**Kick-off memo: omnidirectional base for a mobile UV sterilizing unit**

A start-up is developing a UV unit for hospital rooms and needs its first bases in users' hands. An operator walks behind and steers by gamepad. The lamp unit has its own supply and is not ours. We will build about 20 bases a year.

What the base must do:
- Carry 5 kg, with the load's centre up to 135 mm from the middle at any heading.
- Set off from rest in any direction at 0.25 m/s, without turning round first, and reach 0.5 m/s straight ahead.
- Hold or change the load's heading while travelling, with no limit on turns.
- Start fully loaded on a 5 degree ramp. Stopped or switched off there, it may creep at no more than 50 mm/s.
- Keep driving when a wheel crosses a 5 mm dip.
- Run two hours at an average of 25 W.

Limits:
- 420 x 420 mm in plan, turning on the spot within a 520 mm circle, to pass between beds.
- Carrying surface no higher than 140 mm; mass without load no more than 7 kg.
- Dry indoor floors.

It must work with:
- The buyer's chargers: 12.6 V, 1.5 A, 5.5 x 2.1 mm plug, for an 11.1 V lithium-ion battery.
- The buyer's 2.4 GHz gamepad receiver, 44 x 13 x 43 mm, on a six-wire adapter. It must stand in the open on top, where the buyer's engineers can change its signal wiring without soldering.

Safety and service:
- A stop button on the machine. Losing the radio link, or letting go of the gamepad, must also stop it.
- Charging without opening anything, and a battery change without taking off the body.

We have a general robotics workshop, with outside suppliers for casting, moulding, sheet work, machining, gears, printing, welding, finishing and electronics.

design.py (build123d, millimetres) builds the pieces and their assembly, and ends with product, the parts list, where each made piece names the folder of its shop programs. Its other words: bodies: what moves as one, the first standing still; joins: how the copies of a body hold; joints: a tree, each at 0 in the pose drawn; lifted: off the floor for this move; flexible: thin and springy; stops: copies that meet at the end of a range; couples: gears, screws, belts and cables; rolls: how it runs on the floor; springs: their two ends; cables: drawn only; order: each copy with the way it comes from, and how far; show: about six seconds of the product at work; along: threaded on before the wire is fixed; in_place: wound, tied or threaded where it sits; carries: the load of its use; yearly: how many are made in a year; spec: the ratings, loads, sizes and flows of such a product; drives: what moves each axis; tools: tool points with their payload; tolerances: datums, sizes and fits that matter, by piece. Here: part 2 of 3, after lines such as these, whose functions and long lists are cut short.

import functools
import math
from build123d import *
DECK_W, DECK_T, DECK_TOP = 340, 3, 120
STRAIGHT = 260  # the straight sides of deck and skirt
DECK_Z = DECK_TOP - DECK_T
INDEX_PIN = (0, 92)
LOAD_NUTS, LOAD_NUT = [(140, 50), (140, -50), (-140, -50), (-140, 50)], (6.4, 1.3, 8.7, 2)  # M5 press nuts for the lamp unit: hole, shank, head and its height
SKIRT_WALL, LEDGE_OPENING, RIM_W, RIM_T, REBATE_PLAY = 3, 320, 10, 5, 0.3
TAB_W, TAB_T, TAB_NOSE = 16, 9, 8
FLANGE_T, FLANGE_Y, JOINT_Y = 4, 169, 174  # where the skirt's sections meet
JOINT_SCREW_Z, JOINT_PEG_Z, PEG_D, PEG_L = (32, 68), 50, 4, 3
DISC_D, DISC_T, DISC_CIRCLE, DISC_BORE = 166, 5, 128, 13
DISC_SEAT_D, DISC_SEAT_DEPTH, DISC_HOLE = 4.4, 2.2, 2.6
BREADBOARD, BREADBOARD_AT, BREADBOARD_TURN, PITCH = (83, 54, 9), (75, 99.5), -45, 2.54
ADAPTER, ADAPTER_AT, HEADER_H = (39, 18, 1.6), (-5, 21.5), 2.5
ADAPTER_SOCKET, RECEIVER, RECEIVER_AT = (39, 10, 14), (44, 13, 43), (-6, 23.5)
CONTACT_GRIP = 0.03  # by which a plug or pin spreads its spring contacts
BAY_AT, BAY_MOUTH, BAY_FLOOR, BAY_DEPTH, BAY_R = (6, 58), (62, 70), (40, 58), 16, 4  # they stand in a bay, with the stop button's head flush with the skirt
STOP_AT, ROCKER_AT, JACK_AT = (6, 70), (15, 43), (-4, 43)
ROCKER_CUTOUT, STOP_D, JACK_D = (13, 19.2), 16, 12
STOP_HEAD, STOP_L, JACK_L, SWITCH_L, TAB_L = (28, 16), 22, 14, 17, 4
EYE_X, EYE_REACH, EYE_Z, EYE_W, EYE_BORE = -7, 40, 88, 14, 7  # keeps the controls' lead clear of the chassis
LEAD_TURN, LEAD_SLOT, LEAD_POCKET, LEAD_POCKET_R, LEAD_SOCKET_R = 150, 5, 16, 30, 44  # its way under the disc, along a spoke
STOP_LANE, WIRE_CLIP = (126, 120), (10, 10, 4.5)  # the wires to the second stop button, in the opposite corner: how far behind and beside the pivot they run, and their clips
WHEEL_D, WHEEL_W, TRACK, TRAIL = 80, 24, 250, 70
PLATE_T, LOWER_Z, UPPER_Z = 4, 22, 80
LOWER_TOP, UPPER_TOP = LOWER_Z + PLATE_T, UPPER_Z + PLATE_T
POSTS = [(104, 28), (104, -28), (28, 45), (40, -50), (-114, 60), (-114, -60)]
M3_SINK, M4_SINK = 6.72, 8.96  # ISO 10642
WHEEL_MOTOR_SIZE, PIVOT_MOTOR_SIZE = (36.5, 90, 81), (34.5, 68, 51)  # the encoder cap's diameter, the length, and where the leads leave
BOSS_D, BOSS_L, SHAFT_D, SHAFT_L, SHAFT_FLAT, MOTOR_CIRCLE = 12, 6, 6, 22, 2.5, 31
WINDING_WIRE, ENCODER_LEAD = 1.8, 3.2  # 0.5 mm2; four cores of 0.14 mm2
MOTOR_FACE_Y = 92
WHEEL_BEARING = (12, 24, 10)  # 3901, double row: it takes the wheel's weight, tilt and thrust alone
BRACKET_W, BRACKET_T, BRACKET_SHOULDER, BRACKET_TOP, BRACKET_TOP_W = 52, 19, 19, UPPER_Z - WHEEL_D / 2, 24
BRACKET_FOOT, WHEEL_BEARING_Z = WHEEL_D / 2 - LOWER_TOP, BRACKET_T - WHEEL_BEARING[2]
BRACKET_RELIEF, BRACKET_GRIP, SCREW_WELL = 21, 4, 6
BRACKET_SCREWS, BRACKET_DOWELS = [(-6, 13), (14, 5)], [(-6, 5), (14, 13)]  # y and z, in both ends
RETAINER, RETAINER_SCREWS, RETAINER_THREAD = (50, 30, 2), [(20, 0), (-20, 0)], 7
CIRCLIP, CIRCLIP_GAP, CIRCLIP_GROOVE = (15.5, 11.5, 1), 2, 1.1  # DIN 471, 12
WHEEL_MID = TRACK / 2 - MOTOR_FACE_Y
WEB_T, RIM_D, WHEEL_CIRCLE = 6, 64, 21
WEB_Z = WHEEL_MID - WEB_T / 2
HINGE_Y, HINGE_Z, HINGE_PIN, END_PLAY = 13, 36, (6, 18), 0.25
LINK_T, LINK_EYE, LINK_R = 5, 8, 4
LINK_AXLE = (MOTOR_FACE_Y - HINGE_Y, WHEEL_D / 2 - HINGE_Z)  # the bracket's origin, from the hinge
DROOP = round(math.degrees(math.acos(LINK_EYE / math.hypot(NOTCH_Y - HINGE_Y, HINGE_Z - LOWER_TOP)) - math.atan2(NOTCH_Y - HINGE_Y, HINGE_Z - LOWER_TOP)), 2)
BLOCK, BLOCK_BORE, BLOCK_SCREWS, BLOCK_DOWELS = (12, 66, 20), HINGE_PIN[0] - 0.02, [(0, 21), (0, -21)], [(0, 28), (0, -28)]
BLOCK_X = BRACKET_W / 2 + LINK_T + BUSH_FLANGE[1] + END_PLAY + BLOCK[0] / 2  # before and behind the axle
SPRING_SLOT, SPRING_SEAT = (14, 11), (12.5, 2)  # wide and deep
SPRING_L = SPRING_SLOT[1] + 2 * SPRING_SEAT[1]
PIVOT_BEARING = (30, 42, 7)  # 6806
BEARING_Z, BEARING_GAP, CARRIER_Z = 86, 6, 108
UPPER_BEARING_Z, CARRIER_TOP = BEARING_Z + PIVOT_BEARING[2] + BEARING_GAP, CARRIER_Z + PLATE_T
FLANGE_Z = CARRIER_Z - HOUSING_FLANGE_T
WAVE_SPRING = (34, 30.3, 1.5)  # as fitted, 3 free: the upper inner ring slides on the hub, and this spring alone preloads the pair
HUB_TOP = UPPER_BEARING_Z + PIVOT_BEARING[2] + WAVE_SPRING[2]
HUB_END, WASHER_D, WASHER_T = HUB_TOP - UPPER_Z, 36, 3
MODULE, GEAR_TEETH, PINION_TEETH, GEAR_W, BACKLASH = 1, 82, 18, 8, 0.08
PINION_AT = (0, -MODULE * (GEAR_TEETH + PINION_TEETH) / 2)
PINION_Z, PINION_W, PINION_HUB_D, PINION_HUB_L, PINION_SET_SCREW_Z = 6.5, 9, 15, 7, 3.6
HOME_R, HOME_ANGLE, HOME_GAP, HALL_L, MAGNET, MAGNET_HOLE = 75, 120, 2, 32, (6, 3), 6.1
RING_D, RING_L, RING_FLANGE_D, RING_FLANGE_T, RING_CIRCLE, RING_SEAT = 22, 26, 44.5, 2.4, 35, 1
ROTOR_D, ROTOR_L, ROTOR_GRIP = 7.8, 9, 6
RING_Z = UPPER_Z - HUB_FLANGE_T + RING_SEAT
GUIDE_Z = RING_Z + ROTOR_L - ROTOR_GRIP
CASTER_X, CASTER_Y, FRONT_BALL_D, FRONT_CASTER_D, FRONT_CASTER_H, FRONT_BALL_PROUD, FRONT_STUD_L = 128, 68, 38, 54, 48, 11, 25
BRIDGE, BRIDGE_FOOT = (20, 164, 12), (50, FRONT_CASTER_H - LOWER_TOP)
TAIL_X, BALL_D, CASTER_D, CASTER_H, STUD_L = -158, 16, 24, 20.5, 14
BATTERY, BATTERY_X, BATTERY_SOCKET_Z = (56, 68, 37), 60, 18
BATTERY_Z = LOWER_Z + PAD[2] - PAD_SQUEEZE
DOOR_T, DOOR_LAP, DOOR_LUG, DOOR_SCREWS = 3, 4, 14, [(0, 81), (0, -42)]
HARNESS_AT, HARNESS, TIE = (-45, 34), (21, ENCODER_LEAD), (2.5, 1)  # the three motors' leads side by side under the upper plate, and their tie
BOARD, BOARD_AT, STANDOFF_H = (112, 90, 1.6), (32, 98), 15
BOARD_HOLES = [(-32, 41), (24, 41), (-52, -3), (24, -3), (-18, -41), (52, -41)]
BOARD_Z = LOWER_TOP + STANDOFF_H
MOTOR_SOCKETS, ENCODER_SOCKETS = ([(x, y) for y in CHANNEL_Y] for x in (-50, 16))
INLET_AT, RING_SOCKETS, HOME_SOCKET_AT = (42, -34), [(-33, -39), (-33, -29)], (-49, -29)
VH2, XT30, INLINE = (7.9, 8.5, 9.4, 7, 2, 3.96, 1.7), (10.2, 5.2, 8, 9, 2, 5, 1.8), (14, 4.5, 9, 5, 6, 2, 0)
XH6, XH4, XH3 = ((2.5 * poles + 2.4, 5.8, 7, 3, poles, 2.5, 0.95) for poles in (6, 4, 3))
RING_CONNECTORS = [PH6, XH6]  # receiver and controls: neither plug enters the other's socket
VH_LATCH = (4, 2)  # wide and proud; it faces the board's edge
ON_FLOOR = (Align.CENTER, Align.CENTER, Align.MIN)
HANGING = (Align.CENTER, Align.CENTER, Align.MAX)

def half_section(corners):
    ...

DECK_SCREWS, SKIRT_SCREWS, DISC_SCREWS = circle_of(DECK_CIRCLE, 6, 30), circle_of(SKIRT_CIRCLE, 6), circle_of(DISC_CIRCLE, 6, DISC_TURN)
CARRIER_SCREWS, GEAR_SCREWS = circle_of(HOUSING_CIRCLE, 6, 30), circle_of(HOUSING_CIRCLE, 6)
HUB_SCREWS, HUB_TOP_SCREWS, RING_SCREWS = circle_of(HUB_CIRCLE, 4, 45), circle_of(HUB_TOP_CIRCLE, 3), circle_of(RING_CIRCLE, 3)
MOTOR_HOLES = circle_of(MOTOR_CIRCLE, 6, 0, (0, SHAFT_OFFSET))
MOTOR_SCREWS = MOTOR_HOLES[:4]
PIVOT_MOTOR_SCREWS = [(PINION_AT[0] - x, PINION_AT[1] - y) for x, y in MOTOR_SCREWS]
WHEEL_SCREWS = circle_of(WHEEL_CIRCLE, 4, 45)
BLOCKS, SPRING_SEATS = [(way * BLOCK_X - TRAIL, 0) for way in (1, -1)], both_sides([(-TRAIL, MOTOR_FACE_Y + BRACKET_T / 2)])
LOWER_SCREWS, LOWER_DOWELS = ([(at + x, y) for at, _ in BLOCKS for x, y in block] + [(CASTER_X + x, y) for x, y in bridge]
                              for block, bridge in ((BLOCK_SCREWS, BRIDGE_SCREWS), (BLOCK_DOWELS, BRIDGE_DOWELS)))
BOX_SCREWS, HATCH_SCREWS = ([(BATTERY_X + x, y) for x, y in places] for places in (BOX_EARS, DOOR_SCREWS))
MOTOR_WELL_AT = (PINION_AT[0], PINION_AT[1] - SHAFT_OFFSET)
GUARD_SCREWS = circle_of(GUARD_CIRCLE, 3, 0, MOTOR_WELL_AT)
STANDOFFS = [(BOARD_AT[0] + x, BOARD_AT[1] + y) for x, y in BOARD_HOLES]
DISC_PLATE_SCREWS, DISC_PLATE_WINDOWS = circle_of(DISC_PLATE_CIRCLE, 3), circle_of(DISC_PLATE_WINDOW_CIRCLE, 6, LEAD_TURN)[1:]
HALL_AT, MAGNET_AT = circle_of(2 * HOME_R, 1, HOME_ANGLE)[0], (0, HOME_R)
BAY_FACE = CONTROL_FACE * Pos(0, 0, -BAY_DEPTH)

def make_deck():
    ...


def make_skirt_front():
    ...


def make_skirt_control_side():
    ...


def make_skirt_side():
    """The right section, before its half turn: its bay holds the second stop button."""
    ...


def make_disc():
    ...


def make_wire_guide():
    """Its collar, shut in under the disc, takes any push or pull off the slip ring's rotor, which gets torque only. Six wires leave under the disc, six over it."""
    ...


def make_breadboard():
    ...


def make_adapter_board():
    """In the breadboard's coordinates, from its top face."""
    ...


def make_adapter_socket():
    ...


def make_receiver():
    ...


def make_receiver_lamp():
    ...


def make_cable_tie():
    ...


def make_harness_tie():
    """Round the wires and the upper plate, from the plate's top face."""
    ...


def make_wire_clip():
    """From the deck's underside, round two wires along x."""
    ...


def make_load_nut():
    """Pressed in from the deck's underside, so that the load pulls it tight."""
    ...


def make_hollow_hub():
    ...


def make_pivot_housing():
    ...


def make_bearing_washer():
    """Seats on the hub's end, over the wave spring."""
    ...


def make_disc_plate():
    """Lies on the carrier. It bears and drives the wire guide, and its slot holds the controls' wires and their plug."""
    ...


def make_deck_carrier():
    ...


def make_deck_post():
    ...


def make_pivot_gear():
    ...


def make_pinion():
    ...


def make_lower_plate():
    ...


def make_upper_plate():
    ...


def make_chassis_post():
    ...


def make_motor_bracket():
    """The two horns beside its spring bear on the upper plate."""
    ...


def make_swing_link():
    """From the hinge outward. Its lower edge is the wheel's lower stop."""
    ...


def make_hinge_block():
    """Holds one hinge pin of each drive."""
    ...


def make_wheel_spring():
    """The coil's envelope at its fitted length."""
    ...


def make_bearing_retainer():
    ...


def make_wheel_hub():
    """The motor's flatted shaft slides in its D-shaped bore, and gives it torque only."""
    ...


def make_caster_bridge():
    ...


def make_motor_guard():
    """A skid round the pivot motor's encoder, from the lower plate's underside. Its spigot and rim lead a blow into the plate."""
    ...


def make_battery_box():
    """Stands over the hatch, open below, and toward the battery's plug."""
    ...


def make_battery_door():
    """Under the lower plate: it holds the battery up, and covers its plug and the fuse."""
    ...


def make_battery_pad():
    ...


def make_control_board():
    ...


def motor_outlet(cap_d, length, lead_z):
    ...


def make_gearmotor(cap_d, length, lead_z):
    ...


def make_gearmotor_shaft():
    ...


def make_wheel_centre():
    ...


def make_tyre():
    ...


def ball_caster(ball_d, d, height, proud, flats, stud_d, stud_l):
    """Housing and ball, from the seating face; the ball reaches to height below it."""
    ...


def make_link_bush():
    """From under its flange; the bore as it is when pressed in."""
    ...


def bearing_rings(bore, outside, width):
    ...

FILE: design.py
def make_slip_ring():
    with BuildPart() as stator:
        Cylinder(RING_FLANGE_D / 2, RING_FLANGE_T, align=HANGING)
        Cylinder(RING_D / 2, RING_FLANGE_T + RING_L, align=HANGING)
        Hole(ROTOR_D / 2 + 0.05, RING_L)
        with Locations((0, 0, -RING_FLANGE_T)):
            Cylinder(ROTOR_D / 2 + 1.05, RING_L - RING_FLANGE_T, align=HANGING, mode=Mode.SUBTRACT)
        with Locations(RING_SCREWS):
            Hole(1.8)
    return stator.part


def make_slip_ring_rotor():
    with BuildPart() as rotor:
        revolve(half_section([(0, -RING_L), (ROTOR_D + 2, -RING_L), (ROTOR_D + 2, -RING_FLANGE_T - 0.1), (ROTOR_D, -RING_FLANGE_T - 0.1), (ROTOR_D, ROTOR_L, 0.4), (0, ROTOR_L)]))
    return rotor.part


def make_battery():
    with BuildPart() as pack:
        Box(*BATTERY, align=ON_FLOOR)
        fillet(pack.edges().filter_by(Axis.Y), 9)
        with Locations((0, BATTERY[1] / 2, BATTERY_SOCKET_Z)):  # its XT30 socket
            Box(XT30[0] - 1.6, XT30[2] - 2, XT30[1] - 1.6, align=(Align.CENTER, Align.MAX, Align.CENTER), mode=Mode.SUBTRACT)
    return pack.part


def make_main_switch():
    """Panel parts stand on the panel's outer face, with their bodies and tabs below."""
    width, length = ROCKER_CUTOUT[0] - 0.3, ROCKER_CUTOUT[1] - 0.2
    with BuildPart() as switch:
        Box(15, 21, 2, align=ON_FLOOR)
        Box(width, length, 11, align=HANGING)
        with BuildSketch(Plane.YZ):
            Polygon((8.3, 2), (8.3, 3), (-8.3, 5), (-8.3, 2), align=None)
            Polygon((length / 2 + 0.6, -SKIRT_WALL), (-length / 2 - 0.6, -SKIRT_WALL), (-length / 2, -8), (length / 2, -8), align=None)  # its catches
        extrude(amount=5, both=True)
        with Locations((0, 3.5, -11), (0, -3.5, -11)):
            Box(4.8, 0.8, SWITCH_L - 11, align=HANGING)
    return switch.part


def panel_part(d, head_d, head_h, thread_l, body_d, length, tabs, bore=0):
    """A round part that a nut holds in the panel, with solder tabs."""
    with BuildPart() as unit:
        revolve(half_section([(0, head_h), (head_d, head_h, head_h / 5), (head_d, 0), (d, 0), (d, -thread_l), (body_d, -thread_l), (body_d, -length), (0, -length)]))
        with Locations([(x, y, -length) for x, y in tabs]):
            Box(2.8, 0.6, TAB_L, align=HANGING)
        if bore:
            with Locations((0, 0, head_h)):
                Hole(bore / 2, thread_l)
    return unit.part


def socket_and_plug(length, width, height, proud, poles, pitch, hole, latch=None):
    """A keyed pair: one corner of the plug's nose is cut off. Without a hole in a board, the socket too hangs on wires."""
    nose = [(x * (length / 2 - 0.8), y * (width / 2 - 0.8)) for x, y in ((-1, -1), (1, -1), (1, 1), (-1, 1))]
    nose[2:3] = [(nose[2][0], nose[2][1] - 1), (nose[2][0] - 1, nose[2][1])]
    with BuildPart() as socket:
        Box(length, width, height, align=ON_FLOOR)
        with BuildSketch(Plane.XY.offset(height)):
            Polygon(nose, align=None)
        extrude(amount=2 - height, mode=Mode.SUBTRACT)
        with GridLocations(pitch, 1, poles, 1):
            if hole:
                Cylinder(hole / 2 - 0.1, 3, align=HANGING)
            else:
                Hole(pitch / 4 + 0.05)
    with BuildPart() as plug:
        with BuildSketch(Plane.XY.offset(height)):
            Polygon(nose, align=None)
            offset(amount=CONTACT_GRIP / 2, kind=Kind.INTERSECTION)
        extrude(amount=2 - height)
        with Locations((0, 0, height)):
            Box(length, width, proud, align=ON_FLOOR)
        if latch:
            with Locations((0, width / 2, height + proud)):
                Box(*latch, proud + height / 2, align=(Align.CENTER, Align.MIN, Align.MAX))
        with GridLocations(pitch, 1, poles, 1):
            Hole(pitch / 4 + 0.05)  # the wires' ways to the contacts
    return socket.part, plug.part


# ======== Standard parts

def cap_screw(d, length):
    head, key = {2: (3.8, 1.5), 3: (5.5, 2.5), 4: (7, 3)}[d]
    with BuildPart() as screw:
        revolve(half_section([(0, -length), (d, -length, 0.12 * d), (d, 0), (head, 0), (head, d, 0.1 * d), (0, d)]))
        with BuildSketch(Plane.XY.offset(d)):
            RegularPolygon(key / 2, 6, major_radius=False)
        extrude(amount=-0.55 * d, mode=Mode.SUBTRACT)
    return screw.part


def countersunk_screw(d, length):
    head, key = {3: (M3_SINK, 2), 4: (M4_SINK, 2.5)}[d]
    with BuildPart() as screw:
        revolve(half_section([(0, -length), (d, -length, 0.1 * d), (d, (d - head) / 2), (head, 0), (0, 0)]))
        with BuildSketch():
            RegularPolygon(key / 2, 6, major_radius=False)
        extrude(amount=-0.44 * d, mode=Mode.SUBTRACT)
    return screw.part


def set_screw(d, length):
    with BuildPart() as screw:
        revolve(half_section([(0, -length), (d, -length, 0.12 * d), (d, 0), (0, 0)]))
        with BuildSketch():
            RegularPolygon(d / 4, 6, major_radius=False)
        extrude(amount=-d / 2, mode=Mode.SUBTRACT)
    return screw.part


def nut(d, flats, height, collar=0):
    with BuildPart() as piece:
        with BuildSketch():
            RegularPolygon(flats / 2, 6, major_radius=False)
        extrude(amount=height)
        if collar:
            Cylinder(0.47 * flats, height + collar, align=ON_FLOOR)
        Hole(d / 2)
    return piece.part


def sleeve(outside, bore, height, align=ON_FLOOR):
    with BuildPart() as piece:
        Cylinder(outside / 2, height, align=align)
        Hole(bore / 2)
    return piece.part


def make_circlip():
    """Without its lugs."""
    outside, bore, thickness = CIRCLIP
    with BuildPart() as clip:
        with BuildSketch():
            Circle(outside / 2)
            Circle(bore / 2, mode=Mode.SUBTRACT)
            Rectangle(outside, CIRCLIP_GAP, align=(Align.MIN, Align.CENTER), mode=Mode.SUBTRACT)
        extrude(amount=thickness)
    return clip.part


def pin(d, length, edge):
    with BuildPart() as piece:
        revolve(half_section([(0, 0), (d, 0, edge), (d, length, edge), (0, length)]))
    return piece.part


def make_standoff():
    with BuildPart() as standoff:
        with BuildSketch():
            RegularPolygon(2.5, 6, major_radius=False)
        extrude(amount=STANDOFF_H)
        Cylinder(1.5, PLATE_T, align=HANGING)
        with Locations((0, 0, STANDOFF_H)):
            Hole(1.5, STANDOFF_H / 2)
    return standoff.part


# ======== Where things stand

DOWNWARD = Rot(180, 0, 0)
DRIVES = [Plane((-TRAIL, side * MOTOR_FACE_Y, WHEEL_D / 2), (-side, 0, 0), (0, side, 0)).location for side in (1, -1)]
PIVOT_MOTOR = Pos(*PINION_AT, UPPER_Z) * Rot(0, 0, 180)
PIVOT_SHAFT = Pos(*PINION_AT, UPPER_Z) * Rot(0, 0, -90)  # the set screw points outward, and a tooth into the gear
HINGES = [drive * Pos(0, -LINK_AXLE[1], -LINK_AXLE[0]) for drive in DRIVES]
LINKS = [hinge * Plane((x, 0, 0), (0, 0, 1), (-1, 0, 0)).location for hinge in HINGES for x in (BRACKET_W / 2 + LINK_T, -BRACKET_W / 2)]
LINK_FACES = [(way * (BRACKET_W / 2 + LINK_T), Rot(0, way * 90, 0)) for way in (1, -1)]  # in a drive: the x of each link's outer face, and the way outward
SPRINGS = [Pos(x, y, UPPER_Z + SPRING_SEAT[1] - SPRING_L) for x, y in SPRING_SEATS]
TAIL = Pos(TAIL_X, 0, LOWER_Z)
FRONT_CASTERS = [Pos(CASTER_X, side * CASTER_Y, FRONT_CASTER_H) for side in (1, -1)]
BATTERY_PLUG = Pos(BATTERY_X, BATTERY[1] / 2 - XT30[2], BATTERY_Z + BATTERY_SOCKET_Z) * Rot(-90, 0, 0)
ROCKER, STOP, JACK = (BAY_FACE * Pos(place) for place in (ROCKER_AT, STOP_AT, JACK_AT))
HALF_TURN = Rot(0, 0, 180)  # to the opposite corner
STOPS = [STOP, HALF_TURN * STOP]
WIRE_CLIPS = [Pos(-STOP_LANE[0], y, DECK_Z) * Rot(0, 0, 90) for y in (50, -70)] + [Pos(x, -STOP_LANE[1], DECK_Z) for x in (-55, 50)]
STOP_TABS, SWITCH_TABS, JACK_TABS = [(0, 5.8), (0, -5.8)], [(0, 3.5), (0, -3.5)], [(0, 3.4), (0, -3.4), (-2.5, 0)]  # the socket's: pin, sleeve, break contact
LEAD_WAY = Pos(0, 0, CARRIER_TOP + INLINE[1] / 2) * Rot(0, 0, LEAD_TURN)
LEAD_PORT = LEAD_WAY * Plane.YZ.offset(LEAD_SOCKET_R).location
BOARD_TOP = Pos(*BOARD_AT, BOARD_Z + BOARD[2])
MOTOR_PORTS, ENCODER_PORTS = ([BOARD_TOP * Pos(place) * Rot(0, 0, 90) for place in places] for places in (MOTOR_SOCKETS, ENCODER_SOCKETS))
RING_PORTS = [BOARD_TOP * Pos(place) for place in RING_SOCKETS]
BREADBOARD_TOP = Pos(*BREADBOARD_AT, DECK_TOP + BREADBOARD[2]) * Rot(0, 0, BREADBOARD_TURN)
RECEIVER_FOOT = BREADBOARD_TOP * Pos(*RECEIVER_AT, HEADER_H + ADAPTER[2] + ADAPTER_SOCKET[2])
SKIRT_JOINTS = [Rot(0, 0, turn) * Pos(STRAIGHT / 2, way * JOINT_Y, z) * Rot(0, -90, 0) for turn in (0, 180) for way in (1, -1) for z in JOINT_SCREW_Z]

# The six wires over the disc: each station's centre, heading and how far the wires lie from it
WIRE_D, BUNDLE = 1, 1.1
WIRE_WAY = [((1.1, -0.6, RING_Z + ROTOR_L), (0, 0, 1), BUNDLE), ((1.1, -0.6, 123), (0, 0, 1), BUNDLE), ((5.5, 0, 127.5), (1, 0, 0.3), BUNDLE), ((11, -0.5, 129), (1, -0.1, 0.3), 1.3),
            ((25, -1.5, 134), (1, -0.1, 0.35), 3), ((42, -3, 140), (1, 0, 0.35), BUNDLE), ((50, 2, 144.5), (-0.1, 1, 0.4), 2), ((39, 11, 149), (-0.8, 0.7, 0.2), 5),
            ((27.5, 30, 153), (-0.3, 1, 0.13), BUNDLE), ((24, 50, 155), (-0.05, 1, 0.03), 1.4), ((26.5, 71, 154), (0.3, 1, -0.15), 2.2), ((37, 89, 147), (0.8, 0.8, -0.45), 2.6)]
TIES = [Plane(WIRE_WAY[k][0], z_dir=WIRE_WAY[k][1]).location * Rot(0, 0, turn) for k, turn in ((5, 90), (8, 90))]


def placed(places, z, way=Location()):
    return [Pos(x, y, z) * way for x, y in places]


if __name__ == "__main__":
    skirt_front, deck_post, chassis_post = make_skirt_front(), make_deck_post(), make_chassis_post()
    bracket, retainer, wheel_hub, wheel_centre, tyre = make_motor_bracket(), make_bearing_retainer(), make_wheel_hub(), make_wheel_centre(), make_tyre()
    wheel_motor, shaft, bush, standoff, tie = make_gearmotor(*WHEEL_MOTOR_SIZE), make_gearmotor_shaft(), make_link_bush(), make_standoff(), make_cable_tie()
    link, block, spring, hinge_pin = make_swing_link(), make_hinge_block(), make_wheel_spring(), pin(*HINGE_PIN, 0.6)
    front_caster, front_ball = ball_caster(FRONT_BALL_D, FRONT_CASTER_D, FRONT_CASTER_H, FRONT_BALL_PROUD, 24, 8, FRONT_STUD_L)
    tail_caster, tail_ball = ball_caster(BALL_D, CASTER_D, CASTER_H, 4, 20, 6, STUD_L)
    (wheel_inner, wheel_outer), (pivot_inner, pivot_outer) = bearing_rings(*WHEEL_BEARING), bearing_rings(*PIVOT_BEARING)
    (motor_socket, motor_plug), (inlet_socket, power_plug), (lead_socket, lead_plug) = socket_and_plug(*VH2, VH_LATCH), socket_and_plug(*XT30), socket_and_plug(*INLINE)
    (signal_socket, signal_plug), (ring_socket, ring_plug) = (socket_and_plug(*size) for size in RING_CONNECTORS)
    (home_socket, home_plug), (encoder_socket, encoder_plug) = socket_and_plug(*XH3), socket_and_plug(*XH4)
    m2x6, m3x6, m3x8, m3x12, m4x12 = cap_screw(2, 6), cap_screw(3, 6), cap_screw(3, 8), cap_screw(3, 12), cap_screw(4, 12)
    sunk3x8, sunk3x10, sunk4x10 = countersunk_screw(3, 8), countersunk_screw(3, 10), countersunk_screw(4, 10)
    m8_nut, m8_washer, thin_nut, insert, dowel, circlip = nut(8, 13, 6.8, 2.4), sleeve(16, 8.4, 1.6), nut(8, 13, 4), sleeve(4, 3, 4, HANGING), pin(3, 10, 0.3), make_circlip()
    pivot_bearings = [Pos(0, 0, z) for z in (BEARING_Z, UPPER_BEARING_Z)]
    stop_button, stop_nut, load_nut, wire_clip = panel_part(STOP_D, *STOP_HEAD, 10, 14, STOP_L, STOP_TABS), nut(STOP_D, 19, 3), make_load_nut(), make_wire_clip()
    assembly = Compound(children=[
        Pos(0, 0, LOWER_Z) * make_lower_plate(),  # Lower plate-1
        *[drive * bracket for drive in DRIVES],  # Motor bracket
        *[place * link for place in LINKS],  # Swing link
        *[drive * Pos(x, y, z) * out * DOWNWARD * dowel for drive in DRIVES for x, out in LINK_FACES for y, z in BRACKET_DOWELS],  # Bracket dowel
        *[drive * Pos(x, y, z) * out * m4x12 for drive in DRIVES for x, out in LINK_FACES for y, z in BRACKET_SCREWS],  # Bracket screw, thread lock
        *[hinge * Pos(x, 0, 0) * out * bush for hinge in HINGES for x, out in LINK_FACES],  # Link bush
        *[hinge * out * Pos(0, 0, BLOCK_X + BLOCK[0] / 2 - HINGE_PIN[1]) * hinge_pin for hinge in HINGES for _, out in LINK_FACES],  # Hinge pin
        *[place * block for place in placed(BLOCKS, LOWER_TOP)],  # Hinge block
        *[place * dowel for place in placed(LOWER_DOWELS, LOWER_Z)],  # Chassis dowel
        *[place * m4x12 for place in placed(LOWER_SCREWS, LOWER_Z, DOWNWARD)],  # Chassis screw
        *[place * spring for place in SPRINGS],  # Wheel spring
        *[drive * wheel_motor for drive in DRIVES],  # Wheel gearmotor
        *[drive * shaft for drive in DRIVES],  # Wheel gearmotor shaft
        *[drive * Pos(x, y, BRACKET_GRIP) * m3x8 for drive in DRIVES for x, y in MOTOR_SCREWS],  # Motor screw, thread lock
        *[drive * Pos(0, 0, WHEEL_BEARING_Z) * wheel_inner for drive in DRIVES],  # Wheel bearing inner ring
        *[drive * Pos(0, 0, WHEEL_BEARING_Z) * wheel_outer for drive in DRIVES],  # Wheel bearing outer ring
        *[drive * Pos(0, 0, WHEEL_BEARING_Z - CIRCLIP[2]) * circlip for drive in DRIVES],  # Hub circlip
        *[drive * Pos(0, 0, BRACKET_T) * retainer for drive in DRIVES],  # Bearing retainer
        *[drive * Pos(x, y, BRACKET_T + RETAINER[2]) * m3x8 for drive in DRIVES for x, y in RETAINER_SCREWS],  # Retainer screw, thread lock
        *[drive * wheel_hub for drive in DRIVES],  # Wheel hub
        *[drive * Pos(0, 0, WHEEL_MID) * wheel_centre for drive in DRIVES],  # Wheel centre
        *[drive * Pos(0, 0, WHEEL_MID) * tyre for drive in DRIVES],  # Tyre
        *[drive * Pos(x, y, WEB_Z + WEB_T) * m3x12 for drive in DRIVES for x, y in WHEEL_SCREWS],  # Wheel screw, thread lock
        Pos(CASTER_X, 0, LOWER_TOP) * make_caster_bridge(),  # Caster bridge-1
        *[place * front_caster for place in FRONT_CASTERS],  # Front caster
        *[place * front_ball for place in FRONT_CASTERS],  # Front caster ball
        *[place * Pos(0, 0, BRIDGE[2]) * m8_washer for place in FRONT_CASTERS],  # Front caster washer
        *[place * Pos(0, 0, BRIDGE[2] + 1.6) * m8_nut for place in FRONT_CASTERS],  # Front caster lock nut
        TAIL * tail_caster,  # Ball caster-1
        TAIL * tail_ball,  # Caster ball-1
        TAIL * Pos(0, 0, PLATE_T) * sleeve(12, 6.4, 1.6),  # Caster washer-1
        TAIL * Pos(0, 0, PLATE_T + 1.6) * nut(6, 10, 5.2, 1.8),  # Caster lock nut-1
        Pos(*MOTOR_WELL_AT, LOWER_Z) * make_motor_guard(),  # Motor guard-1
        *[place * m3x8 for place in placed(GUARD_SCREWS, LOWER_Z - PLATE_T, DOWNWARD)],  # Guard screw, thread lock
        Pos(BATTERY_X, 0, LOWER_TOP) * make_battery_box(),  # Battery box-1
        *[place * m3x8 for place in placed(BOX_SCREWS, LOWER_TOP + PLATE_T)],  # Box screw, thread lock
        Pos(BATTERY_X, 0, BATTERY_Z) * make_battery(),  # Battery-1
        Pos(BATTERY_X, 0, LOWER_Z) * make_battery_pad(),  # Battery pad-1
        Pos(BATTERY_X, 0, LOWER_Z - DOOR_T) * make_battery_door(),  # Battery door-1
        *[place * sunk3x8 for place in placed(HATCH_SCREWS, LOWER_Z - DOOR_T, DOWNWARD)],  # Door screw, nylon patch
        *[place * standoff for place in placed(STANDOFFS, LOWER_TOP)],  # Standoff
        BOARD_TOP * Pos(0, 0, -BOARD[2]) * make_control_board(),  # Control board-1
        *[BOARD_TOP * Pos(place) * m3x6 for place in BOARD_HOLES],  # Board screw
        *[port * motor_socket for port in MOTOR_PORTS],  # Motor socket
        *[port * motor_plug for port in MOTOR_PORTS],  # Motor plug
        *[port * encoder_socket for port in ENCODER_PORTS],  # Encoder socket
        *[port * encoder_plug for port in ENCODER_PORTS],  # Encoder plug
        BOARD_TOP * Pos(INLET_AT) * inlet_socket,  # Inlet socket-1
        *[place * power_plug for place in (BOARD_TOP * Pos(INLET_AT), BATTERY_PLUG)],  # Power plug
        RING_PORTS[0] * signal_socket,  # Receiver lead socket-1
        RING_PORTS[0] * signal_plug,  # Receiver lead plug-1
        RING_PORTS[1] * ring_socket,  # Slip ring socket-1
        RING_PORTS[1] * ring_plug,  # Slip ring plug-1
        BOARD_TOP * Pos(HOME_SOCKET_AT) * home_socket,  # Home socket-1
        BOARD_TOP * Pos(HOME_SOCKET_AT) * home_plug,  # Home plug-1
        *[place * chassis_post for place in placed(POSTS, LOWER_TOP)],  # Chassis post
        *[place * m4x12 for place in placed(POSTS, LOWER_Z, DOWNWARD) + placed(POSTS, UPPER_TOP)],  # Post screw
        Pos(0, 0, UPPER_Z) * make_upper_plate(),  # Upper plate-1
        Pos(*HARNESS_AT, UPPER_TOP) * make_harness_tie(),  # Harness tie-1
        PIVOT_MOTOR * make_gearmotor(*PIVOT_MOTOR_SIZE),  # Pivot gearmotor-1
        PIVOT_SHAFT * shaft,  # Pivot gearmotor shaft-1
        *[place * sunk3x8 for place in placed(PIVOT_MOTOR_SCREWS, UPPER_TOP)],  # Pivot motor screw, thread lock
        PIVOT_SHAFT * Pos(0, 0, PINION_Z) * make_pinion(),  # Pinion-1
        PIVOT_SHAFT * Pos(SHAFT_FLAT + 5, 0, PINION_Z + PINION_SET_SCREW_Z) * Rot(0, 90, 0) * set_screw(4, 5),  # Set screw, thread lock-1
        Pos(*HALL_AT, CARRIER_Z - HOME_GAP - HALL_L) * pin(8, HALL_L, 0.4),  # Home sensor-1
        *[Pos(*HALL_AT, z) * thin_nut for z in (UPPER_Z - 4, UPPER_TOP)],  # Sensor nut
        Pos(0, 0, UPPER_Z) * make_hollow_hub(),  # Hollow hub-1
        *[place * sunk4x10 for place in placed(HUB_SCREWS, UPPER_TOP)],  # Hub screw
        Pos(0, 0, RING_Z) * make_slip_ring(),  # Slip ring-1
        Pos(0, 0, RING_Z) * make_slip_ring_rotor(),  # Slip ring rotor-1
        *[place * m3x8 for place in placed(RING_SCREWS, RING_Z - RING_FLANGE_T, DOWNWARD)],  # Slip ring screw
        *[place * pivot_inner for place in pivot_bearings],  # Pivot bearing inner ring
        *[place * pivot_outer for place in pivot_bearings],  # Pivot bearing outer ring
        Pos(0, 0, BEARING_Z) * make_pivot_housing(),  # Pivot housing-1
        Pos(0, 0, FLANGE_Z - GEAR_W) * make_pivot_gear(),  # Pivot gear-1
        *[place * m3x12 for place in placed(GEAR_SCREWS, FLANGE_Z - GEAR_W, DOWNWARD)],  # Gear screw, thread lock
        Pos(0, 0, CARRIER_Z) * make_deck_carrier(),  # Deck carrier-1
        *[place * sunk3x8 for place in placed(CARRIER_SCREWS, CARRIER_TOP)],  # Carrier screw
        *[place * deck_post for place in placed(DECK_SCREWS, CARRIER_TOP)],  # Deck post
        Pos(*INDEX_PIN, CARRIER_Z) * pin(3, 12, 0.3),  # Index pin-1
        Pos(*MAGNET_AT, CARRIER_Z) * pin(*MAGNET, 0.2),  # Home magnet-1
        Pos(0, 0, HUB_TOP) * sleeve(*WAVE_SPRING, HANGING),  # Preload wave spring-1
        Pos(0, 0, HUB_TOP) * make_bearing_washer(),  # Bearing washer-1
        *[place * sunk3x8 for place in placed(HUB_TOP_SCREWS, HUB_TOP + WASHER_T)],  # Washer screw, thread lock
        Pos(0, 0, CARRIER_TOP) * make_disc_plate(),  # Disc plate-1
        *[place * sunk3x10 for place in placed(DISC_PLATE_SCREWS, DECK_Z)],  # Disc plate screw, thread lock
        Pos(0, 0, DECK_Z) * make_disc(),  # Disc-1
        *[place * m2x6 for place in placed(DISC_SCREWS, DECK_Z + DISC_T - DISC_SEAT_DEPTH)],  # Disc screw, thread lock
        Pos(0, 0, GUIDE_Z) * make_wire_guide(),  # Wire guide-1
        LEAD_PORT * lead_socket,  # Controls socket-1
        LEAD_PORT * lead_plug,  # Controls plug-1
        Pos(0, 0, DECK_Z) * make_deck(),  # Deck-1
        *[place * load_nut for place in placed(LOAD_NUTS, DECK_Z)],  # Load nut
        *[place * wire_clip for place in WIRE_CLIPS],  # Wire clip
        *[place * sunk3x10 for place in placed(DECK_SCREWS, DECK_TOP)],  # Deck screw
        *[Rot(0, 0, turn) * skirt_front for turn in (0, 180)],  # Skirt front
        HALF_TURN * make_skirt_side(),  # Skirt side-1
        make_skirt_control_side(),  # Skirt control side-1
        *[place * m3x12 for place in placed(SKIRT_SCREWS, DECK_Z - TAB_T, DOWNWARD)],  # Skirt screw, nylon patch
        *[place * insert for place in SKIRT_JOINTS],  # Skirt insert
        *[place * Pos(0, 0, FLANGE_T) * m3x8 for place in SKIRT_JOINTS],  # Skirt joint screw, thread lock
        ROCKER * make_main_switch(),  # Main switch-1
        *[place * stop_button for place in STOPS],  # Stop button
        *[place * Pos(0, 0, -SKIRT_WALL) * DOWNWARD * stop_nut for place in STOPS],  # Stop button nut
        JACK * panel_part(JACK_D, 14, 2, 9, 10, JACK_L, JACK_TABS, 5.6),  # Charge socket-1
        JACK * Pos(0, 0, -SKIRT_WALL) * DOWNWARD * nut(JACK_D, 14, 3),  # Charge socket nut-1
        BREADBOARD_TOP * Pos(0, 0, -BREADBOARD[2]) * make_breadboard(),  # Breadboard-1
        BREADBOARD_TOP * make_adapter_board(),  # Adapter board-1
        RECEIVER_FOOT * Pos(0, 0, -ADAPTER_SOCKET[2]) * make_adapter_socket(),  # Adapter socket-1
        RECEIVER_FOOT * make_receiver(),  # Receiver-1
        RECEIVER_FOOT * Pos(-1.5, 0, RECEIVER[2]) * make_receiver_lamp(),  # Receiver lamp-1
        *[place * tie for place in TIES],  # Cable tie
    ])


# ======== The product

def copies(name, first, last=None):
    """Name-1 to Name-first, or Name-first to Name-last."""
    return [f"{name}-{k}" for k in (range(first, last + 1) if last else range(1, first + 1))]


def point(frame, *xyz):
    return [round(v, 3) for v in (frame * Pos(*xyz)).position]


def way(frame, *xyz):
    return [round(v, 6) for v in (frame * Pos(*xyz)).position - frame.position]


def thread(d, pitch, start, end, male=False, at=(0, 0)):
    return {"male": male, "d": d, "pitch": pitch, "from": [*at, start], "to": [*at, end]}


def put(names, start=(0, 0, 1), travel=30):
    return {"put": names if isinstance(names, list) else [names], "from": list(start), "travel": travel}


def lead(body, d, colour, corners):
    """A cable from corner to corner, each bend rounded to three and a half diameters."""
    corners = [Vector(*c) for c in corners]
    runs = [(b - a).normalized() for a, b in zip(corners, corners[1:])]
    through = [(corners[0], runs[0])]
    for corner, before, after in zip(corners[1:], runs, runs[1:]):
        back = 3.5 * d * math.tan(math.radians(before.get_angle(after)) / 2)
        through += [(corner - before * back, before), (corner + after * back, after)]
    through.append((corners[-1], runs[-1]))
    return {"d": d, "finish": f"{colour} plastic", "through": [[body, [round(v, 2) for v in p], [round(v, 3) for v in t]] for p, t in through]}


def chassis_lead(d, colour, start, corners, end):
    """From a terminal (frame, x, y, z) by corners to another. It leaves and enters upright where a corner is a bare height."""
    start, end = point(*start), point(*end)
    corners = [c if isinstance(c, tuple) else (*(end if k else start)[:2], c) for k, c in enumerate(corners)]
    return lead("chassis", d, colour, [start, *corners, end])


def motor_leads(n):
    """Two wires for the winding and a four-core lead for the encoder: from motor n through the harness tie to its two plugs."""
    frame, size = [(DRIVES[0], WHEEL_MOTOR_SIZE), (DRIVES[1], WHEEL_MOTOR_SIZE), (PIVOT_MOTOR, PIVOT_MOTOR_SIZE)][n]
    (x, y, z), lane, leads = point(frame, *motor_outlet(*size)), HARNESS_AT[0] + (n - 1) * HARNESS[0] / 3, []
    for d, colour, aside, end in ((WINDING_WIRE, "red", -2.5, (MOTOR_PORTS[n], VH2[5] / 2, 0, PLUG_TOP)), (WINDING_WIRE, "black", -0.7, (MOTOR_PORTS[n], -VH2[5] / 2, 0, PLUG_TOP)),
                                  (ENCODER_LEAD, "grey", 1.8, (ENCODER_PORTS[n], 0, 0, SIGNAL_TOP))):
        rise = [(x + aside, y, HARNESS_Z)] if n < 2 else [(aside, y - 13, z), (aside, y - 13, 66), (lane + aside, y + 10, 66), (lane + aside, -30, HARNESS_Z)]
        tied = [(lane + aside, HARNESS_AT[1] + run, HARNESS_Z) for run in ((-8, 7) if n < 2 else (7,))]
        leads.append(chassis_lead(d, colour, (Pos(x + aside, y, z), 0, 0, 0), [*rise, *tied, (lane + aside + 34, 58, HARNESS_Z - 3 * n), 75 - 3 * n], end))
        leads[-1]["through"][0][0] = ("left arm", "right arm", "chassis")[n]
    return leads

def ring_wire(n, pole):
    """From the slip ring's stator to a pole of its plug n."""
    x, low, high, (_, _, height, proud, _, pitch, _) = 1.6 * (pole - 2.5), 38 + 1.5 * n, 56 + 3 * n, RING_CONNECTORS[n]
    return chassis_lead(WIRE_D, CONTROL_WIRES[pole][0] if n else "black", (Pos(x, 3 * n - 1.5, RING_Z - RING_FLANGE_T - RING_L), 0, 0, 0), [low, (x, 22, low), (x, 40, high), high],
                        (RING_PORTS[n], pitch * (pole - 2.5), 0, height + proud))


def rotor_wire(pole):
    """From the slip ring's rotor up the guide, and along the disc plate's slot to the controls' socket."""
    aside, layer, pitch = 1.05 * (pole // 2 - 1), 1.05 * (pole % 2 - 0.5), INLINE[5] * (pole - 2.5)
    corners = [(1.4 - layer, aside, RING_Z + ROTOR_L - LEAD_WAY.position.Z), (1.4 - layer, aside, layer), (LEAD_POCKET_R + 1, aside, layer), (LEAD_SOCKET_R - 3, pitch, 0), (LEAD_SOCKET_R + 1, pitch, 0)]
    return lead("platform", WIRE_D, CONTROL_WIRES[pole][0], [point(LEAD_WAY, *c) for c in corners])


def control_wire(pole, colour, part, tab, length):
    """From the controls' plug under the deck and down through the skirt's eye, to a tab: the stop button's from the side, the others from behind."""
    pitch, x, depth = INLINE[5] * (pole - 2.5), EYE_X + 1.05 * (pole // 2 - 1), BAY_DEPTH - EYE_REACH + 1.05 * (pole % 2 - 0.5)
    corners = [point(LEAD_PORT, pitch, 0, z) for z in (INLINE[2], 30)] + [point(BAY_FACE, x, LEAD_WAY.position.Z, depth)]
    if part is STOP:
        return lead("platform", WIRE_D, colour, corners + [point(BAY_FACE, x, STOP_AT[1] + tab[1], depth), point(part, *tab, depth)])
    return lead("platform", WIRE_D, colour, corners + [point(BAY_FACE, x, BAY_AT[1], depth), *(point(part, *tab, z) for z in (depth, -length))])


def far_stop_wires():
    """The stop loop runs on through the second button: out from the first button's lower tab, and back to the controls' plug. Both wires lie in the deck's clips."""
    z, far, (lane_x, lane_y), depth = LEAD_WAY.position.Z, HALF_TURN * BAY_FACE, STOP_LANE, BAY_DEPTH - EYE_REACH
    x, near = EYE_X + 1.05, depth + 0.525
    out = [point(STOP, *STOP_TABS[1], near), point(BAY_FACE, x, STOP_AT[1] + STOP_TABS[1][1], near), point(BAY_FACE, x, z, near)]
    back = [point(LEAD_PORT, 2.5 * INLINE[5], 0, rise) for rise in (INLINE[2], 30)] + [(0.6 - lane_x, 10, z)]
    return [lead("platform", WIRE_D, "yellow", start + [(-lane_x - aside, -lane_y - aside, z), (100, -lane_y - aside, z), point(far, EYE_X - aside, z, depth),
                                                        point(far, EYE_X - aside, STOP_AT[1] + tab[1], depth), point(STOPS[1], *tab, depth)])
            for start, aside, tab in ((out, 0.6, STOP_TABS[1]), (back, -0.6, STOP_TABS[0]))]


def deck_wire(k, column, row):
    """One of the rotor's six wires, from the slip ring to a contact of the breadboard."""
    turn, through = math.radians(60 * k + 30), []
    for n, (centre, heading, spread) in enumerate(WIRE_WAY):
        heading = Vector(heading).normalized()
        left = Vector(0, 0, 1).cross(heading).normalized() if n > 1 else Vector(0, 1, 0)
        stray = Vector(0, 5, 1.5) if (k, n) == (0, 4) else Vector()
        through.append(["platform", list(Vector(centre) + (left * math.cos(turn) + heading.cross(left) * math.sin(turn)) * spread + stray), list(heading)])
    through += [["platform", point(BREADBOARD_TOP, column * PITCH, row * PITCH, z), [0, 0, -1]] for z in (0.5, -4)]
    return {"d": WIRE_D, "finish": "black plastic", "through": through}


def jumper(start, end, bow):
    """An arch across the breadboard's groove, bowed to one side."""
    a, b = (Vector(column * PITCH, row * PITCH) for column, row in (start, end))
    along = (b - a).normalized()
    top = (a + b) / 2 + Vector(-along.Y, along.X) * bow + Vector(0, 0, 5)
    stations = [(a + Vector(0, 0, -4), (0, 0, 1)), (a, (0, 0, 1)), (top, along), (b, (0, 0, -1)), (b + Vector(0, 0, -4), (0, 0, -1))]
    return {"d": WIRE_D, "finish": "black plastic", "through": [["platform", point(BREADBOARD_TOP, *p), way(BREADBOARD_TOP, *t)] for p, t in stations]}


def made(folder, material, finish, **more):
    return {"folder": folder, "material": material, "finish": finish, **more}


def drive_steps(n):
    """Builds the hub with its retainer and bearing, both links with their bushes, and then wheel drive n, aside. A 6 mm rod keeps the bushes in line while the links are screwed tight."""
    out, back, two, four = way(DRIVES[n - 1], 0, 0, 1), way(DRIVES[n - 1], 0, 0, -1), (2 * n - 1, 2 * n), (4 * n - 3, 4 * n)
    ends = [(k, way(DRIVES[n - 1], x, 0, 0)) for k, x in zip(two, (1, -1))]
    hub = {"group": f"hub {n}", "steps": [{"put": [f"Wheel hub-{n}"]}, put(f"Bearing retainer-{n}", back, 20),
                                          put([f"Wheel bearing outer ring-{n}", f"Wheel bearing inner ring-{n}"], back, 15), put(f"Hub circlip-{n}", back, 5)]}
    links = [{"group": f"link {k}", "steps": [{"put": [f"Swing link-{k}"]}, put(f"Link bush-{k}", end, 10)]} for k, end in ends]
    return hub, *links, {"group": f"drive {n}", "steps": [
        {"put": [f"Motor bracket-{n}"]},
        *[put(names, end, 15) for k, end in ends for names in (copies("Bracket dowel", 2 * k - 1, 2 * k), f"@link {k}", copies("Bracket screw, thread lock", 2 * k - 1, 2 * k))],
        put([f"Wheel gearmotor-{n}", f"Wheel gearmotor shaft-{n}"], back),
        put(copies("Motor screw, thread lock", *four), out), put(f"@hub {n}", out), put(copies("Retainer screw, thread lock", *two), out),
        put([f"Wheel centre-{n}", f"Tyre-{n}"], out), put(copies("Wheel screw, thread lock", *four), out)]}


def arm_body(n):
    counts = {"Motor bracket": 1, "Wheel gearmotor": 1, "Wheel bearing outer ring": 1, "Bearing retainer": 1, "Swing link": 2, "Link bush": 2, "Retainer screw, thread lock": 2,
              "Bracket dowel": 4, "Bracket screw, thread lock": 4, "Motor screw, thread lock": 4}
    return [copy for name, count in counts.items() for copy in copies(name, count * (n - 1) + 1, count * n)]


def wheel_body(n):
    return [f"{name}-{n}" for name in ("Wheel gearmotor shaft", "Wheel bearing inner ring", "Wheel hub", "Hub circlip", "Wheel centre", "Tyre")] + copies("Wheel screw, thread lock", 4 * n - 3, 4 * n)


UP, DOWN = [0, 0, 1], [0, 0, -1]
PLATE, BRIGHT, PAINT = "aluminium 6061-T6", "aluminium", "#3a302c paint"
WHEEL_GEARMOTOR, PIVOT_GEARMOTOR = (f"37 mm DC gear motor 12 V, 30:1, {data}, six M3 x 5 on 31, with 3.3 V 64-count quadrature encoder and suppression capacitors" for data in (
    "size 555, continuous 0.8 N m at 176 rpm 2.3 A, stall 4 N m 10.5 A", "size 520, continuous 0.35 N m at 250 rpm 1.5 A, stall 1.4 N m 5.5 A"))
FRONT_CASTER = "ball caster, 38 mm nylon ball on a bed of steel balls, M8 stud, 300 N"
WHEEL, CASTER = "wheel 80 x 24, polyurethane tyre on a nylon centre, bore 12, four 3.4 holes on 21", "ball caster, 16 mm ball, M6 stud, 150 N"
SLIP_RING = "capsule slip ring 22 mm with flange, 12 circuits of 2 A, 250 rpm"
RADIO, RADIO_ADAPTER = "2.4 GHz gamepad receiver, 3.3 V 30 mA, with link lamp", "gamepad receiver adapter, 9-pin socket to 6-pin header"
CONTACTS = [(-11.5, -3.5), (-8.5, -3.5), (-7.5, -3.5), (-6.5, -4.5), (-5.5, -4.5), (-4.5, -5.5)]  # column and row where each wire ends
JUMPERS = [((-11.5, -1.5), (-2.5, 3.5), 2), ((-8.5, -2.5), (-1.5, 2.5), -3), ((-7.5, -2.5), (-0.5, 1.5), -3), ((-6.5, -1.5), (0.5, 2.5), -2), ((-5.5, -2.5), (2.5, 3.5), 0), ((-4.5, -4.5), (1.5, 1.5), -5)]
CONTROL_WIRES = [("red", JACK, JACK_TABS[0], JACK_L + TAB_L), ("black", JACK, JACK_TABS[1], JACK_L + TAB_L), *2 * [("blue", ROCKER, SWITCH_TABS[0], SWITCH_L)],
                 *(("yellow", STOP, tab, STOP_L + TAB_L) for tab in STOP_TABS)]
POWER_WIRE, HARNESS_Z = 2.4, UPPER_Z - HARNESS[1] / 2  # 1.5 mm2
PLUG_TOP, POWER_TOP, SIGNAL_TOP = (size[2] + size[3] for size in (VH2, XT30, XH6))
BOARD_SOCKETS = [*copies("Motor socket", 3), *copies("Encoder socket", 3), "Receiver lead socket-1", "Slip ring socket-1", "Inlet socket-1", "Home socket-1"]
FORWARD, BACKWARD, LEFTWARD = [1, 0, 0], [-1, 0, 0], [0, 1, 0]

product = {
    "name": "Omnidirectional mobile robot base, offset differential drive",
    "yearly": 20,
    "pieces": {
        "Deck": made("deck", "aluminium 5052-H32", "#c9bda3 aluminium"),
        "Skirt front": made("skirt_front", "PA12", PAINT),
        "Skirt side": made("skirt_side", "PA12", PAINT),
        "Skirt control side": made("skirt_control_side", "PA12", PAINT),
        "Disc": made("disc", "acetal (POM)", "white plastic"),
        "Wire guide": made("wire_guide", "PA12", "white plastic"),
        "Disc plate": made("disc_plate", PLATE, BRIGHT),
        "Bearing washer": made("bearing_washer", PLATE, BRIGHT),
        "Deck carrier": made("deck_carrier", PLATE, BRIGHT),
        "Deck post": made("deck_post", "brass C360", "brass"),
        "Pivot housing": made("pivot_housing", PLATE, BRIGHT),
        "Hollow hub": made("hollow_hub", PLATE, BRIGHT),
        "Pivot gear": made("pivot_gear", "acetal (POM)", "white plastic"),
        "Pinion": made("pinion", "steel C45", "blackened steel"),
        "Lower plate": made("lower_plate", PLATE, BRIGHT),
        "Upper plate": made("upper_plate", PLATE, BRIGHT),
        "Chassis post": made("chassis_post", "free-cutting steel 11SMnPb30", "zinc steel"),
        "Motor bracket": made("motor_bracket", PLATE, BRIGHT),
        "Bearing retainer": made("bearing_retainer", PLATE, BRIGHT),
        "Wheel hub": made("wheel_hub", "free-cutting steel 11SMnPb30", "zinc steel"),
        "Swing link": made("swing_link", PLATE, BRIGHT),
        "Hinge block": made("hinge_block", PLATE, BRIGHT),
        "Wheel spring": made("wheel_spring", "stainless steel 304", "stainless steel"),
        "Caster bridge": made("caster_bridge", PLATE, BRIGHT),
        "Motor guard": made("motor_guard", "PA12", "grey plastic"),
        "Battery box": made("battery_box", "PA12", "grey plastic"),
        "Battery door": made("battery_door", PLATE, BRIGHT),
        "Battery pad": made("battery_pad", "foam", "black foam"),
        "Control board": made("control_board", "FR4", "green plastic"),
        **{f"{name} gearmotor": {"bought": unit, "finish": "zinc steel", "grams": grams, "threads": [thread(3, 0.5, 0, -5, at=place) for place in MOTOR_HOLES]}
           for name, unit, grams in (("Wheel", WHEEL_GEARMOTOR, 320), ("Pivot", PIVOT_GEARMOTOR, 192))},
        **{f"{name} gearmotor shaft": {"bought": unit, "finish": "steel", "material": "steel", "grams": 8} for name, unit in (("Wheel", WHEEL_GEARMOTOR), ("Pivot", PIVOT_GEARMOTOR))},
        "Wheel centre": {"bought": WHEEL, "finish": "light grey plastic", "material": "PA6", "grams": 30},
        "Tyre": {"bought": WHEEL, "finish": "black rubber", "material": "TPU", "grams": 50},
        "Ball caster": {"bought": CASTER, "finish": "zinc steel", "grams": 40, "threads": [thread(6, 1, 0, STUD_L, True)]},
        "Caster ball": {"bought": CASTER, "finish": "chrome", "material": "bearing steel", "grams": 17},
        "Front caster": {"bought": FRONT_CASTER, "finish": "zinc steel", "grams": 170, "threads": [thread(8, 1.25, 0, FRONT_STUD_L, True)]},
        "Front caster ball": {"bought": FRONT_CASTER, "finish": "white plastic", "material": "PA6", "grams": 33},
        "Link bush": {"bought": "flanged plain bearing 6 x 8 x 6, flange 12 x 1, dry-running polymer", "finish": "dark grey plastic", "material": "PA6-GF30", "grams": 0.3},
        **{f"Wheel bearing {ring} ring": {"bought": "double-row angular contact ball bearing 3901-2RS, 12 x 24 x 10", "finish": "steel", "material": "bearing steel", "grams": grams}
           for ring, grams in (("inner", 5), ("outer", 13))},
        "Hub circlip": {"bought": "circlip DIN 471 12 x 1", "finish": "blackened steel", "material": "spring steel", "grams": 0.5, "flexible": True},
        "Preload wave spring": {"bought": "narrow wave spring 30.3 x 34, 3 free, 80 N at 1.5", "finish": "steel", "material": "spring steel", "grams": 0.7},
        "Pivot bearing inner ring": {"bought": "ball bearing 6806-2RS, 30 x 42 x 7", "finish": "steel", "material": "bearing steel", "grams": 9},
        "Pivot bearing outer ring": {"bought": "ball bearing 6806-2RS, 30 x 42 x 7", "finish": "steel", "material": "bearing steel", "grams": 17},
        "Slip ring": {"bought": SLIP_RING, "finish": "black plastic", "grams": 28},
        "Slip ring rotor": {"bought": SLIP_RING, "finish": "black plastic", "material": "ABS", "grams": 6},
        "Home sensor": {"bought": "Hall switch M8 x 1, 5 to 30 V, NPN open collector", "finish": "chrome", "grams": 12, "threads": [thread(8, 1, 0, HALL_L, True)]},
        "Home magnet": {"bought": "MAGNET 6x3"},
        "Battery": {"bought": "lithium-ion battery pack 3S2P 11.1 V 5.2 Ah, 20 A, with protection board, thermistor and XT30 socket", "finish": "blue plastic", "grams": 300},
        "Main switch": {"bought": "snap-in rocker switch 21 x 15, 16 A 12 V", "finish": "black plastic", "material": "PA6", "grams": 5},
        "Stop button": {"bought": "latching stop button 16 mm, mushroom head, normally closed, 3 A", "finish": "red plastic", "grams": 18, "threads": [thread(STOP_D, 1, 0, -10, True)]},
        "Stop button nut": {"bought": "panel nut M16 x 1", "finish": "zinc steel", "grams": 3, "threads": [thread(STOP_D, 1, 0, 3)]},
        "Load nut": {"bought": "self-clinching press nut M5, for sheet of 1.4 and more", "finish": "zinc steel", "grams": 0.8, "threads": [thread(5, 0.8, -LOAD_NUT[3], LOAD_NUT[1])]},
        "Wire clip": {"bought": "self-adhesive wire clip 10 x 10", "finish": "black plastic", "material": "PA6", "grams": 0.5},
        "Charge socket": {"bought": "DC panel socket 5.5 x 2.1, 3 A, M12 x 1, with break contact", "finish": "black plastic", "grams": 4, "threads": [thread(JACK_D, 1, 0, -9, True)]},
        "Charge socket nut": {"bought": "panel nut M12 x 1", "finish": "zinc steel", "grams": 1.3, "threads": [thread(JACK_D, 1, 0, 3)]},
        "Motor socket": {"bought": "JST VH header, 2 poles, 10 A", "finish": "white plastic", "grams": 1},
        "Motor plug": {"bought": "JST VH plug, 2 poles, 10 A", "finish": "white plastic", "grams": 1},
        **{f"Controls {part}": {"bought": f"wire-to-wire {part}, 2 mm pitch, 6 poles, 2 A", "finish": "white plastic", "grams": 0.5} for part in ("socket", "plug")},
        "Inlet socket": {"bought": "XT30 board connector, 15 A", "finish": "yellow plastic", "grams": 1},
        "Power plug": {"bought": "XT30 plug, 15 A", "finish": "yellow plastic", "grams": 1},
        **{f"{name} {part}": {"bought": f"JST XH {kind}, {poles} poles, 3 A", "finish": "white plastic", "grams": 0.5}
           for name, poles in (("Slip ring", 6), ("Home", 3), ("Encoder", 4)) for part, kind in (("socket", "header"), ("plug", "plug"))},
        **{f"Receiver lead {part}": {"bought": f"JST PH {kind}, 6 poles, 2 A", "finish": "white plastic", "grams": 0.4} for part, kind in (("socket", "header"), ("plug", "plug"))},
        "Breadboard": {"bought": "half-size solderless breadboard on a peel-off adhesive pad: terminal strips with 400 spring contacts", "finish": "#e6e3dc plastic", "material": "ABS", "grams": 38},
        "Adapter board": {"bought": RADIO_ADAPTER, "finish": "#1f6b4e plastic", "grams": 3},
        "Adapter socket": {"bought": RADIO_ADAPTER, "finish": "black plastic", "grams": 5},
        "Receiver": {"bought": RADIO, "finish": "black plastic", "grams": 15},
        "Receiver lamp": {"bought": RADIO, "finish": "white plastic", "grams": 0.1},
        "Cable tie": {"bought": "cable tie 2 mm", "finish": "black plastic", "material": "PA6", "grams": 0.1},
        "Harness tie": {"bought": "cable tie 2.5 mm", "finish": "black plastic", "material": "PA6", "grams": 0.2},
        "Standoff": {"bought": "hexagon standoff M3 x 15, male and female", "finish": "brass", "material": "brass", "grams": 2.5,
                     "threads": [thread(3, 0.5, 0, -PLATE_T, True), thread(3, 0.5, STANDOFF_H, STANDOFF_H / 2)]},
        "Board screw": {"bought": "ISO4762 M3x6"},
        **{name: {"bought": "ISO4762 M3x8"} for name in ("Motor screw, thread lock", "Retainer screw, thread lock", "Guard screw, thread lock", "Box screw, thread lock",
                                                         "Slip ring screw", "Skirt joint screw, thread lock")},
        **{name: {"bought": "ISO4762 M3x12"} for name in ("Wheel screw, thread lock", "Gear screw, thread lock", "Skirt screw, nylon patch")},
        **{name: {"bought": "ISO4762 M4x12"} for name in ("Bracket screw, thread lock", "Chassis screw", "Post screw")},
        **{name: {"bought": "ISO10642 M3x8"} for name in ("Pivot motor screw, thread lock", "Carrier screw", "Washer screw, thread lock", "Door screw, nylon patch")},
        **{name: {"bought": "ISO10642 M3x10", "finish": "stainless steel"} for name in ("Disc plate screw, thread lock", "Deck screw")},
        "Hub screw": {"bought": "ISO10642 M4x10"},
        "Disc screw, thread lock": {"bought": "ISO4762 M2x6", "finish": "stainless steel"},
        "Set screw, thread lock": {"bought": "ISO4026 M4x5"},
        **{name: {"bought": "ISO2338 3x10"} for name in ("Bracket dowel", "Chassis dowel")},
        "Index pin": {"bought": "ISO2338 3x12"},
        "Hinge pin": {"bought": "ISO2338 6x18"},
        "Front caster washer": {"bought": "ISO7089 M8"},
        "Front caster lock nut": {"bought": "ISO7040 M8"},
        "Caster washer": {"bought": "ISO7089 M6"},
        "Caster lock nut": {"bought": "ISO7040 M6"},
        "Sensor nut": {"bought": "ISO4035 M8x1"},
        "Skirt insert": {"bought": "INSERT M3x4"},
    },
    "bodies": {
        "chassis": ["Lower plate-1"],
        "platform": ["Pivot housing-1", "Pivot gear-1", "Deck carrier-1", "Index pin-1", "Home magnet-1", "Deck-1", "Slip ring rotor-1", "Wire guide-1", "Breadboard-1",
                     "Adapter board-1", "Adapter socket-1", "Receiver-1", "Receiver lamp-1", *copies("Pivot bearing outer ring", 2), *copies("Gear screw, thread lock", 6),
                     *copies("Carrier screw", 6), *copies("Deck post", 6), *copies("Deck screw", 6), *copies("Skirt front", 2), "Skirt side-1", "Skirt control side-1",
                     *copies("Skirt screw, nylon patch", 6), *copies("Skirt insert", 8), *copies("Skirt joint screw, thread lock", 8), *copies("Cable tie", 2),
                     "Disc plate-1", "Disc-1", *copies("Disc plate screw, thread lock", 3), *copies("Disc screw, thread lock", 6), "Controls socket-1", "Controls plug-1",
                     "Main switch-1", *copies("Stop button", 2), *copies("Stop button nut", 2), "Charge socket-1", "Charge socket nut-1", *copies("Load nut", 4), *copies("Wire clip", 4)],
        "left arm": arm_body(1),
        "right arm": arm_body(2),
        "left wheel": wheel_body(1),
        "right wheel": wheel_body(2),
        "pinion": ["Pivot gearmotor shaft-1", "Pinion-1", "Set screw, thread lock-1"],
        "left ball": ["Front caster ball-1"],
        "right ball": ["Front caster ball-2"],
        "tail ball": ["Caster ball-1"],
    },
    "joins": [
        *[[f"Wheel bearing inner ring-{n}", f"Wheel hub-{n}", "press"] for n in (1, 2)],
        *[[f"Hub circlip-{n}", f"Wheel hub-{n}", "snap"] for n in (1, 2)],
        *[[f"Bracket dowel-{n}", f"Motor bracket-{(n + 3) // 4}", "press"] for n in range(1, 9)],
        *[[f"Link bush-{n}", f"Swing link-{n}", "press"] for n in range(1, 5)],
        *[[f"Hinge pin-{n}", f"Hinge block-{block}", "press"] for n, block in enumerate((2, 1, 1, 2), 1)],
        *[[f"Chassis dowel-{n}", f"Hinge block-{(n + 1) // 2}" if n < 5 else "Caster bridge-1", "press"] for n in range(1, 7)],
        *[[ring, "Pivot housing-1", "press"] for ring in copies("Pivot bearing outer ring", 2)],
        *[[name, "Deck carrier-1", "press"] for name in (*copies("Deck post", 6), "Index pin-1")],
        *[[name, "Deck-1", "press"] for name in copies("Load nut", 4)],
        *[[name, "Deck-1", "glue"] for name in copies("Wire clip", 4)],
        # The knurled inserts are melted in with an iron
        *[[f"Skirt insert-{n}", "Skirt side-1" if n < 5 else "Skirt control side-1", "press"] for n in range(1, 9)],
        *[[name, "Control board-1", "solder"] for name in BOARD_SOCKETS],
        # Plugs hold by their contacts' grip, the VH and XH plugs also by a catch
        *[[f"{name} plug-{n}", f"{name} socket-{n}", "press"] for name, count in (("Motor", 3), ("Encoder", 3), ("Receiver lead", 1), ("Slip ring", 1), ("Home", 1), ("Controls", 1))
          for n in range(1, count + 1)],
        ["Power plug-1", "Inlet socket-1", "press"], ["Power plug-2", "Battery-1", "press"], ["Main switch-1", "Skirt control side-1", "snap"], ["Controls socket-1", "Deck carrier-1", "glue"],
        ["Harness tie-1", "Upper plate-1", "tie"], ["Battery pad-1", "Battery door-1", "glue"], ["Home magnet-1", "Deck carrier-1", "glue"],
        ["Wire guide-1", "Slip ring rotor-1", "glue"],  # with soft silicone
        # The breadboard lies beside the sixth deck screw, and stays on the deck; pins and receiver sit in spring contacts
        ["Breadboard-1", "Deck-1", "glue"], ["Adapter board-1", "Breadboard-1", "press"], ["Receiver-1", "Adapter socket-1", "press"],
    ],
    "joints": [
        {"name": "pivot", "type": "hinge", "on": "chassis", "moves": "platform", "at": [0, 0, UPPER_BEARING_Z - BEARING_GAP / 2], "axis": UP},
        {"name": "pinion", "type": "hinge", "on": "chassis", "moves": "pinion", "at": point(PIVOT_MOTOR, 0, 0, 0), "axis": UP},
        *[{"name": f"{side} wheel", "type": "hinge", "on": f"{side} arm", "moves": f"{side} wheel", "at": point(drive, 0, 0, WHEEL_MID), "axis": LEFTWARD}
          for side, drive in zip(("left", "right"), DRIVES)],
        # A wheel drops below the level floor into a hollow, or when the robot is lifted.
        *[{"name": f"{side} arm", "type": "hinge", "on": "chassis", "moves": f"{side} arm", "at": point(hinge, 0, 0, 0), "axis": way(hinge, 1, 0, 0), "range": [0, DROOP], "lifted": True}
          for side, hinge in zip(("left", "right"), HINGES)],
        # The balls roll every way in their cups, not about one axis only
        *[{"name": f"{side} ball", "type": "hinge", "on": "chassis", "moves": f"{side} ball", "at": point(place, 0, 0, FRONT_BALL_D / 2 - FRONT_CASTER_H), "axis": LEFTWARD}
          for side, place in zip(("left", "right"), FRONT_CASTERS)],
        {"name": "tail ball", "type": "hinge", "on": "chassis", "moves": "tail ball", "at": point(TAIL, 0, 0, BALL_D / 2 - CASTER_H), "axis": LEFTWARD},
    ],
    "stops": [{"joint": f"{side} arm", "at": at, "between": pair} for n, side in enumerate(("left", "right"), 1)
              for at, pair in ((0, [f"Motor bracket-{n}", "Upper plate-1"]), (DROOP, [f"Swing link-{2 * n}", "Lower plate-1"]))],
    "springs": [{"copy": f"Wheel spring-{n}", "from": [f"{side} arm", point(place, 0, 0, 0)], "to": ["chassis", point(place, 0, 0, SPRING_L)]}
                for n, (side, place) in enumerate(zip(("left", "right"), SPRINGS), 1)],
    "couples": [{"follows": "pinion", "drive": "pivot", "ratio": -GEAR_TEETH / PINION_TEETH, "between": ["Pinion-1", "Pivot gear-1"]}],
    "rolls": {"along": FORWARD, "wheels": [["left wheel", "Tyre-1"], ["right wheel", "Tyre-2"], ["left ball", "Front caster ball-1"], ["right ball", "Front caster ball-2"]]},
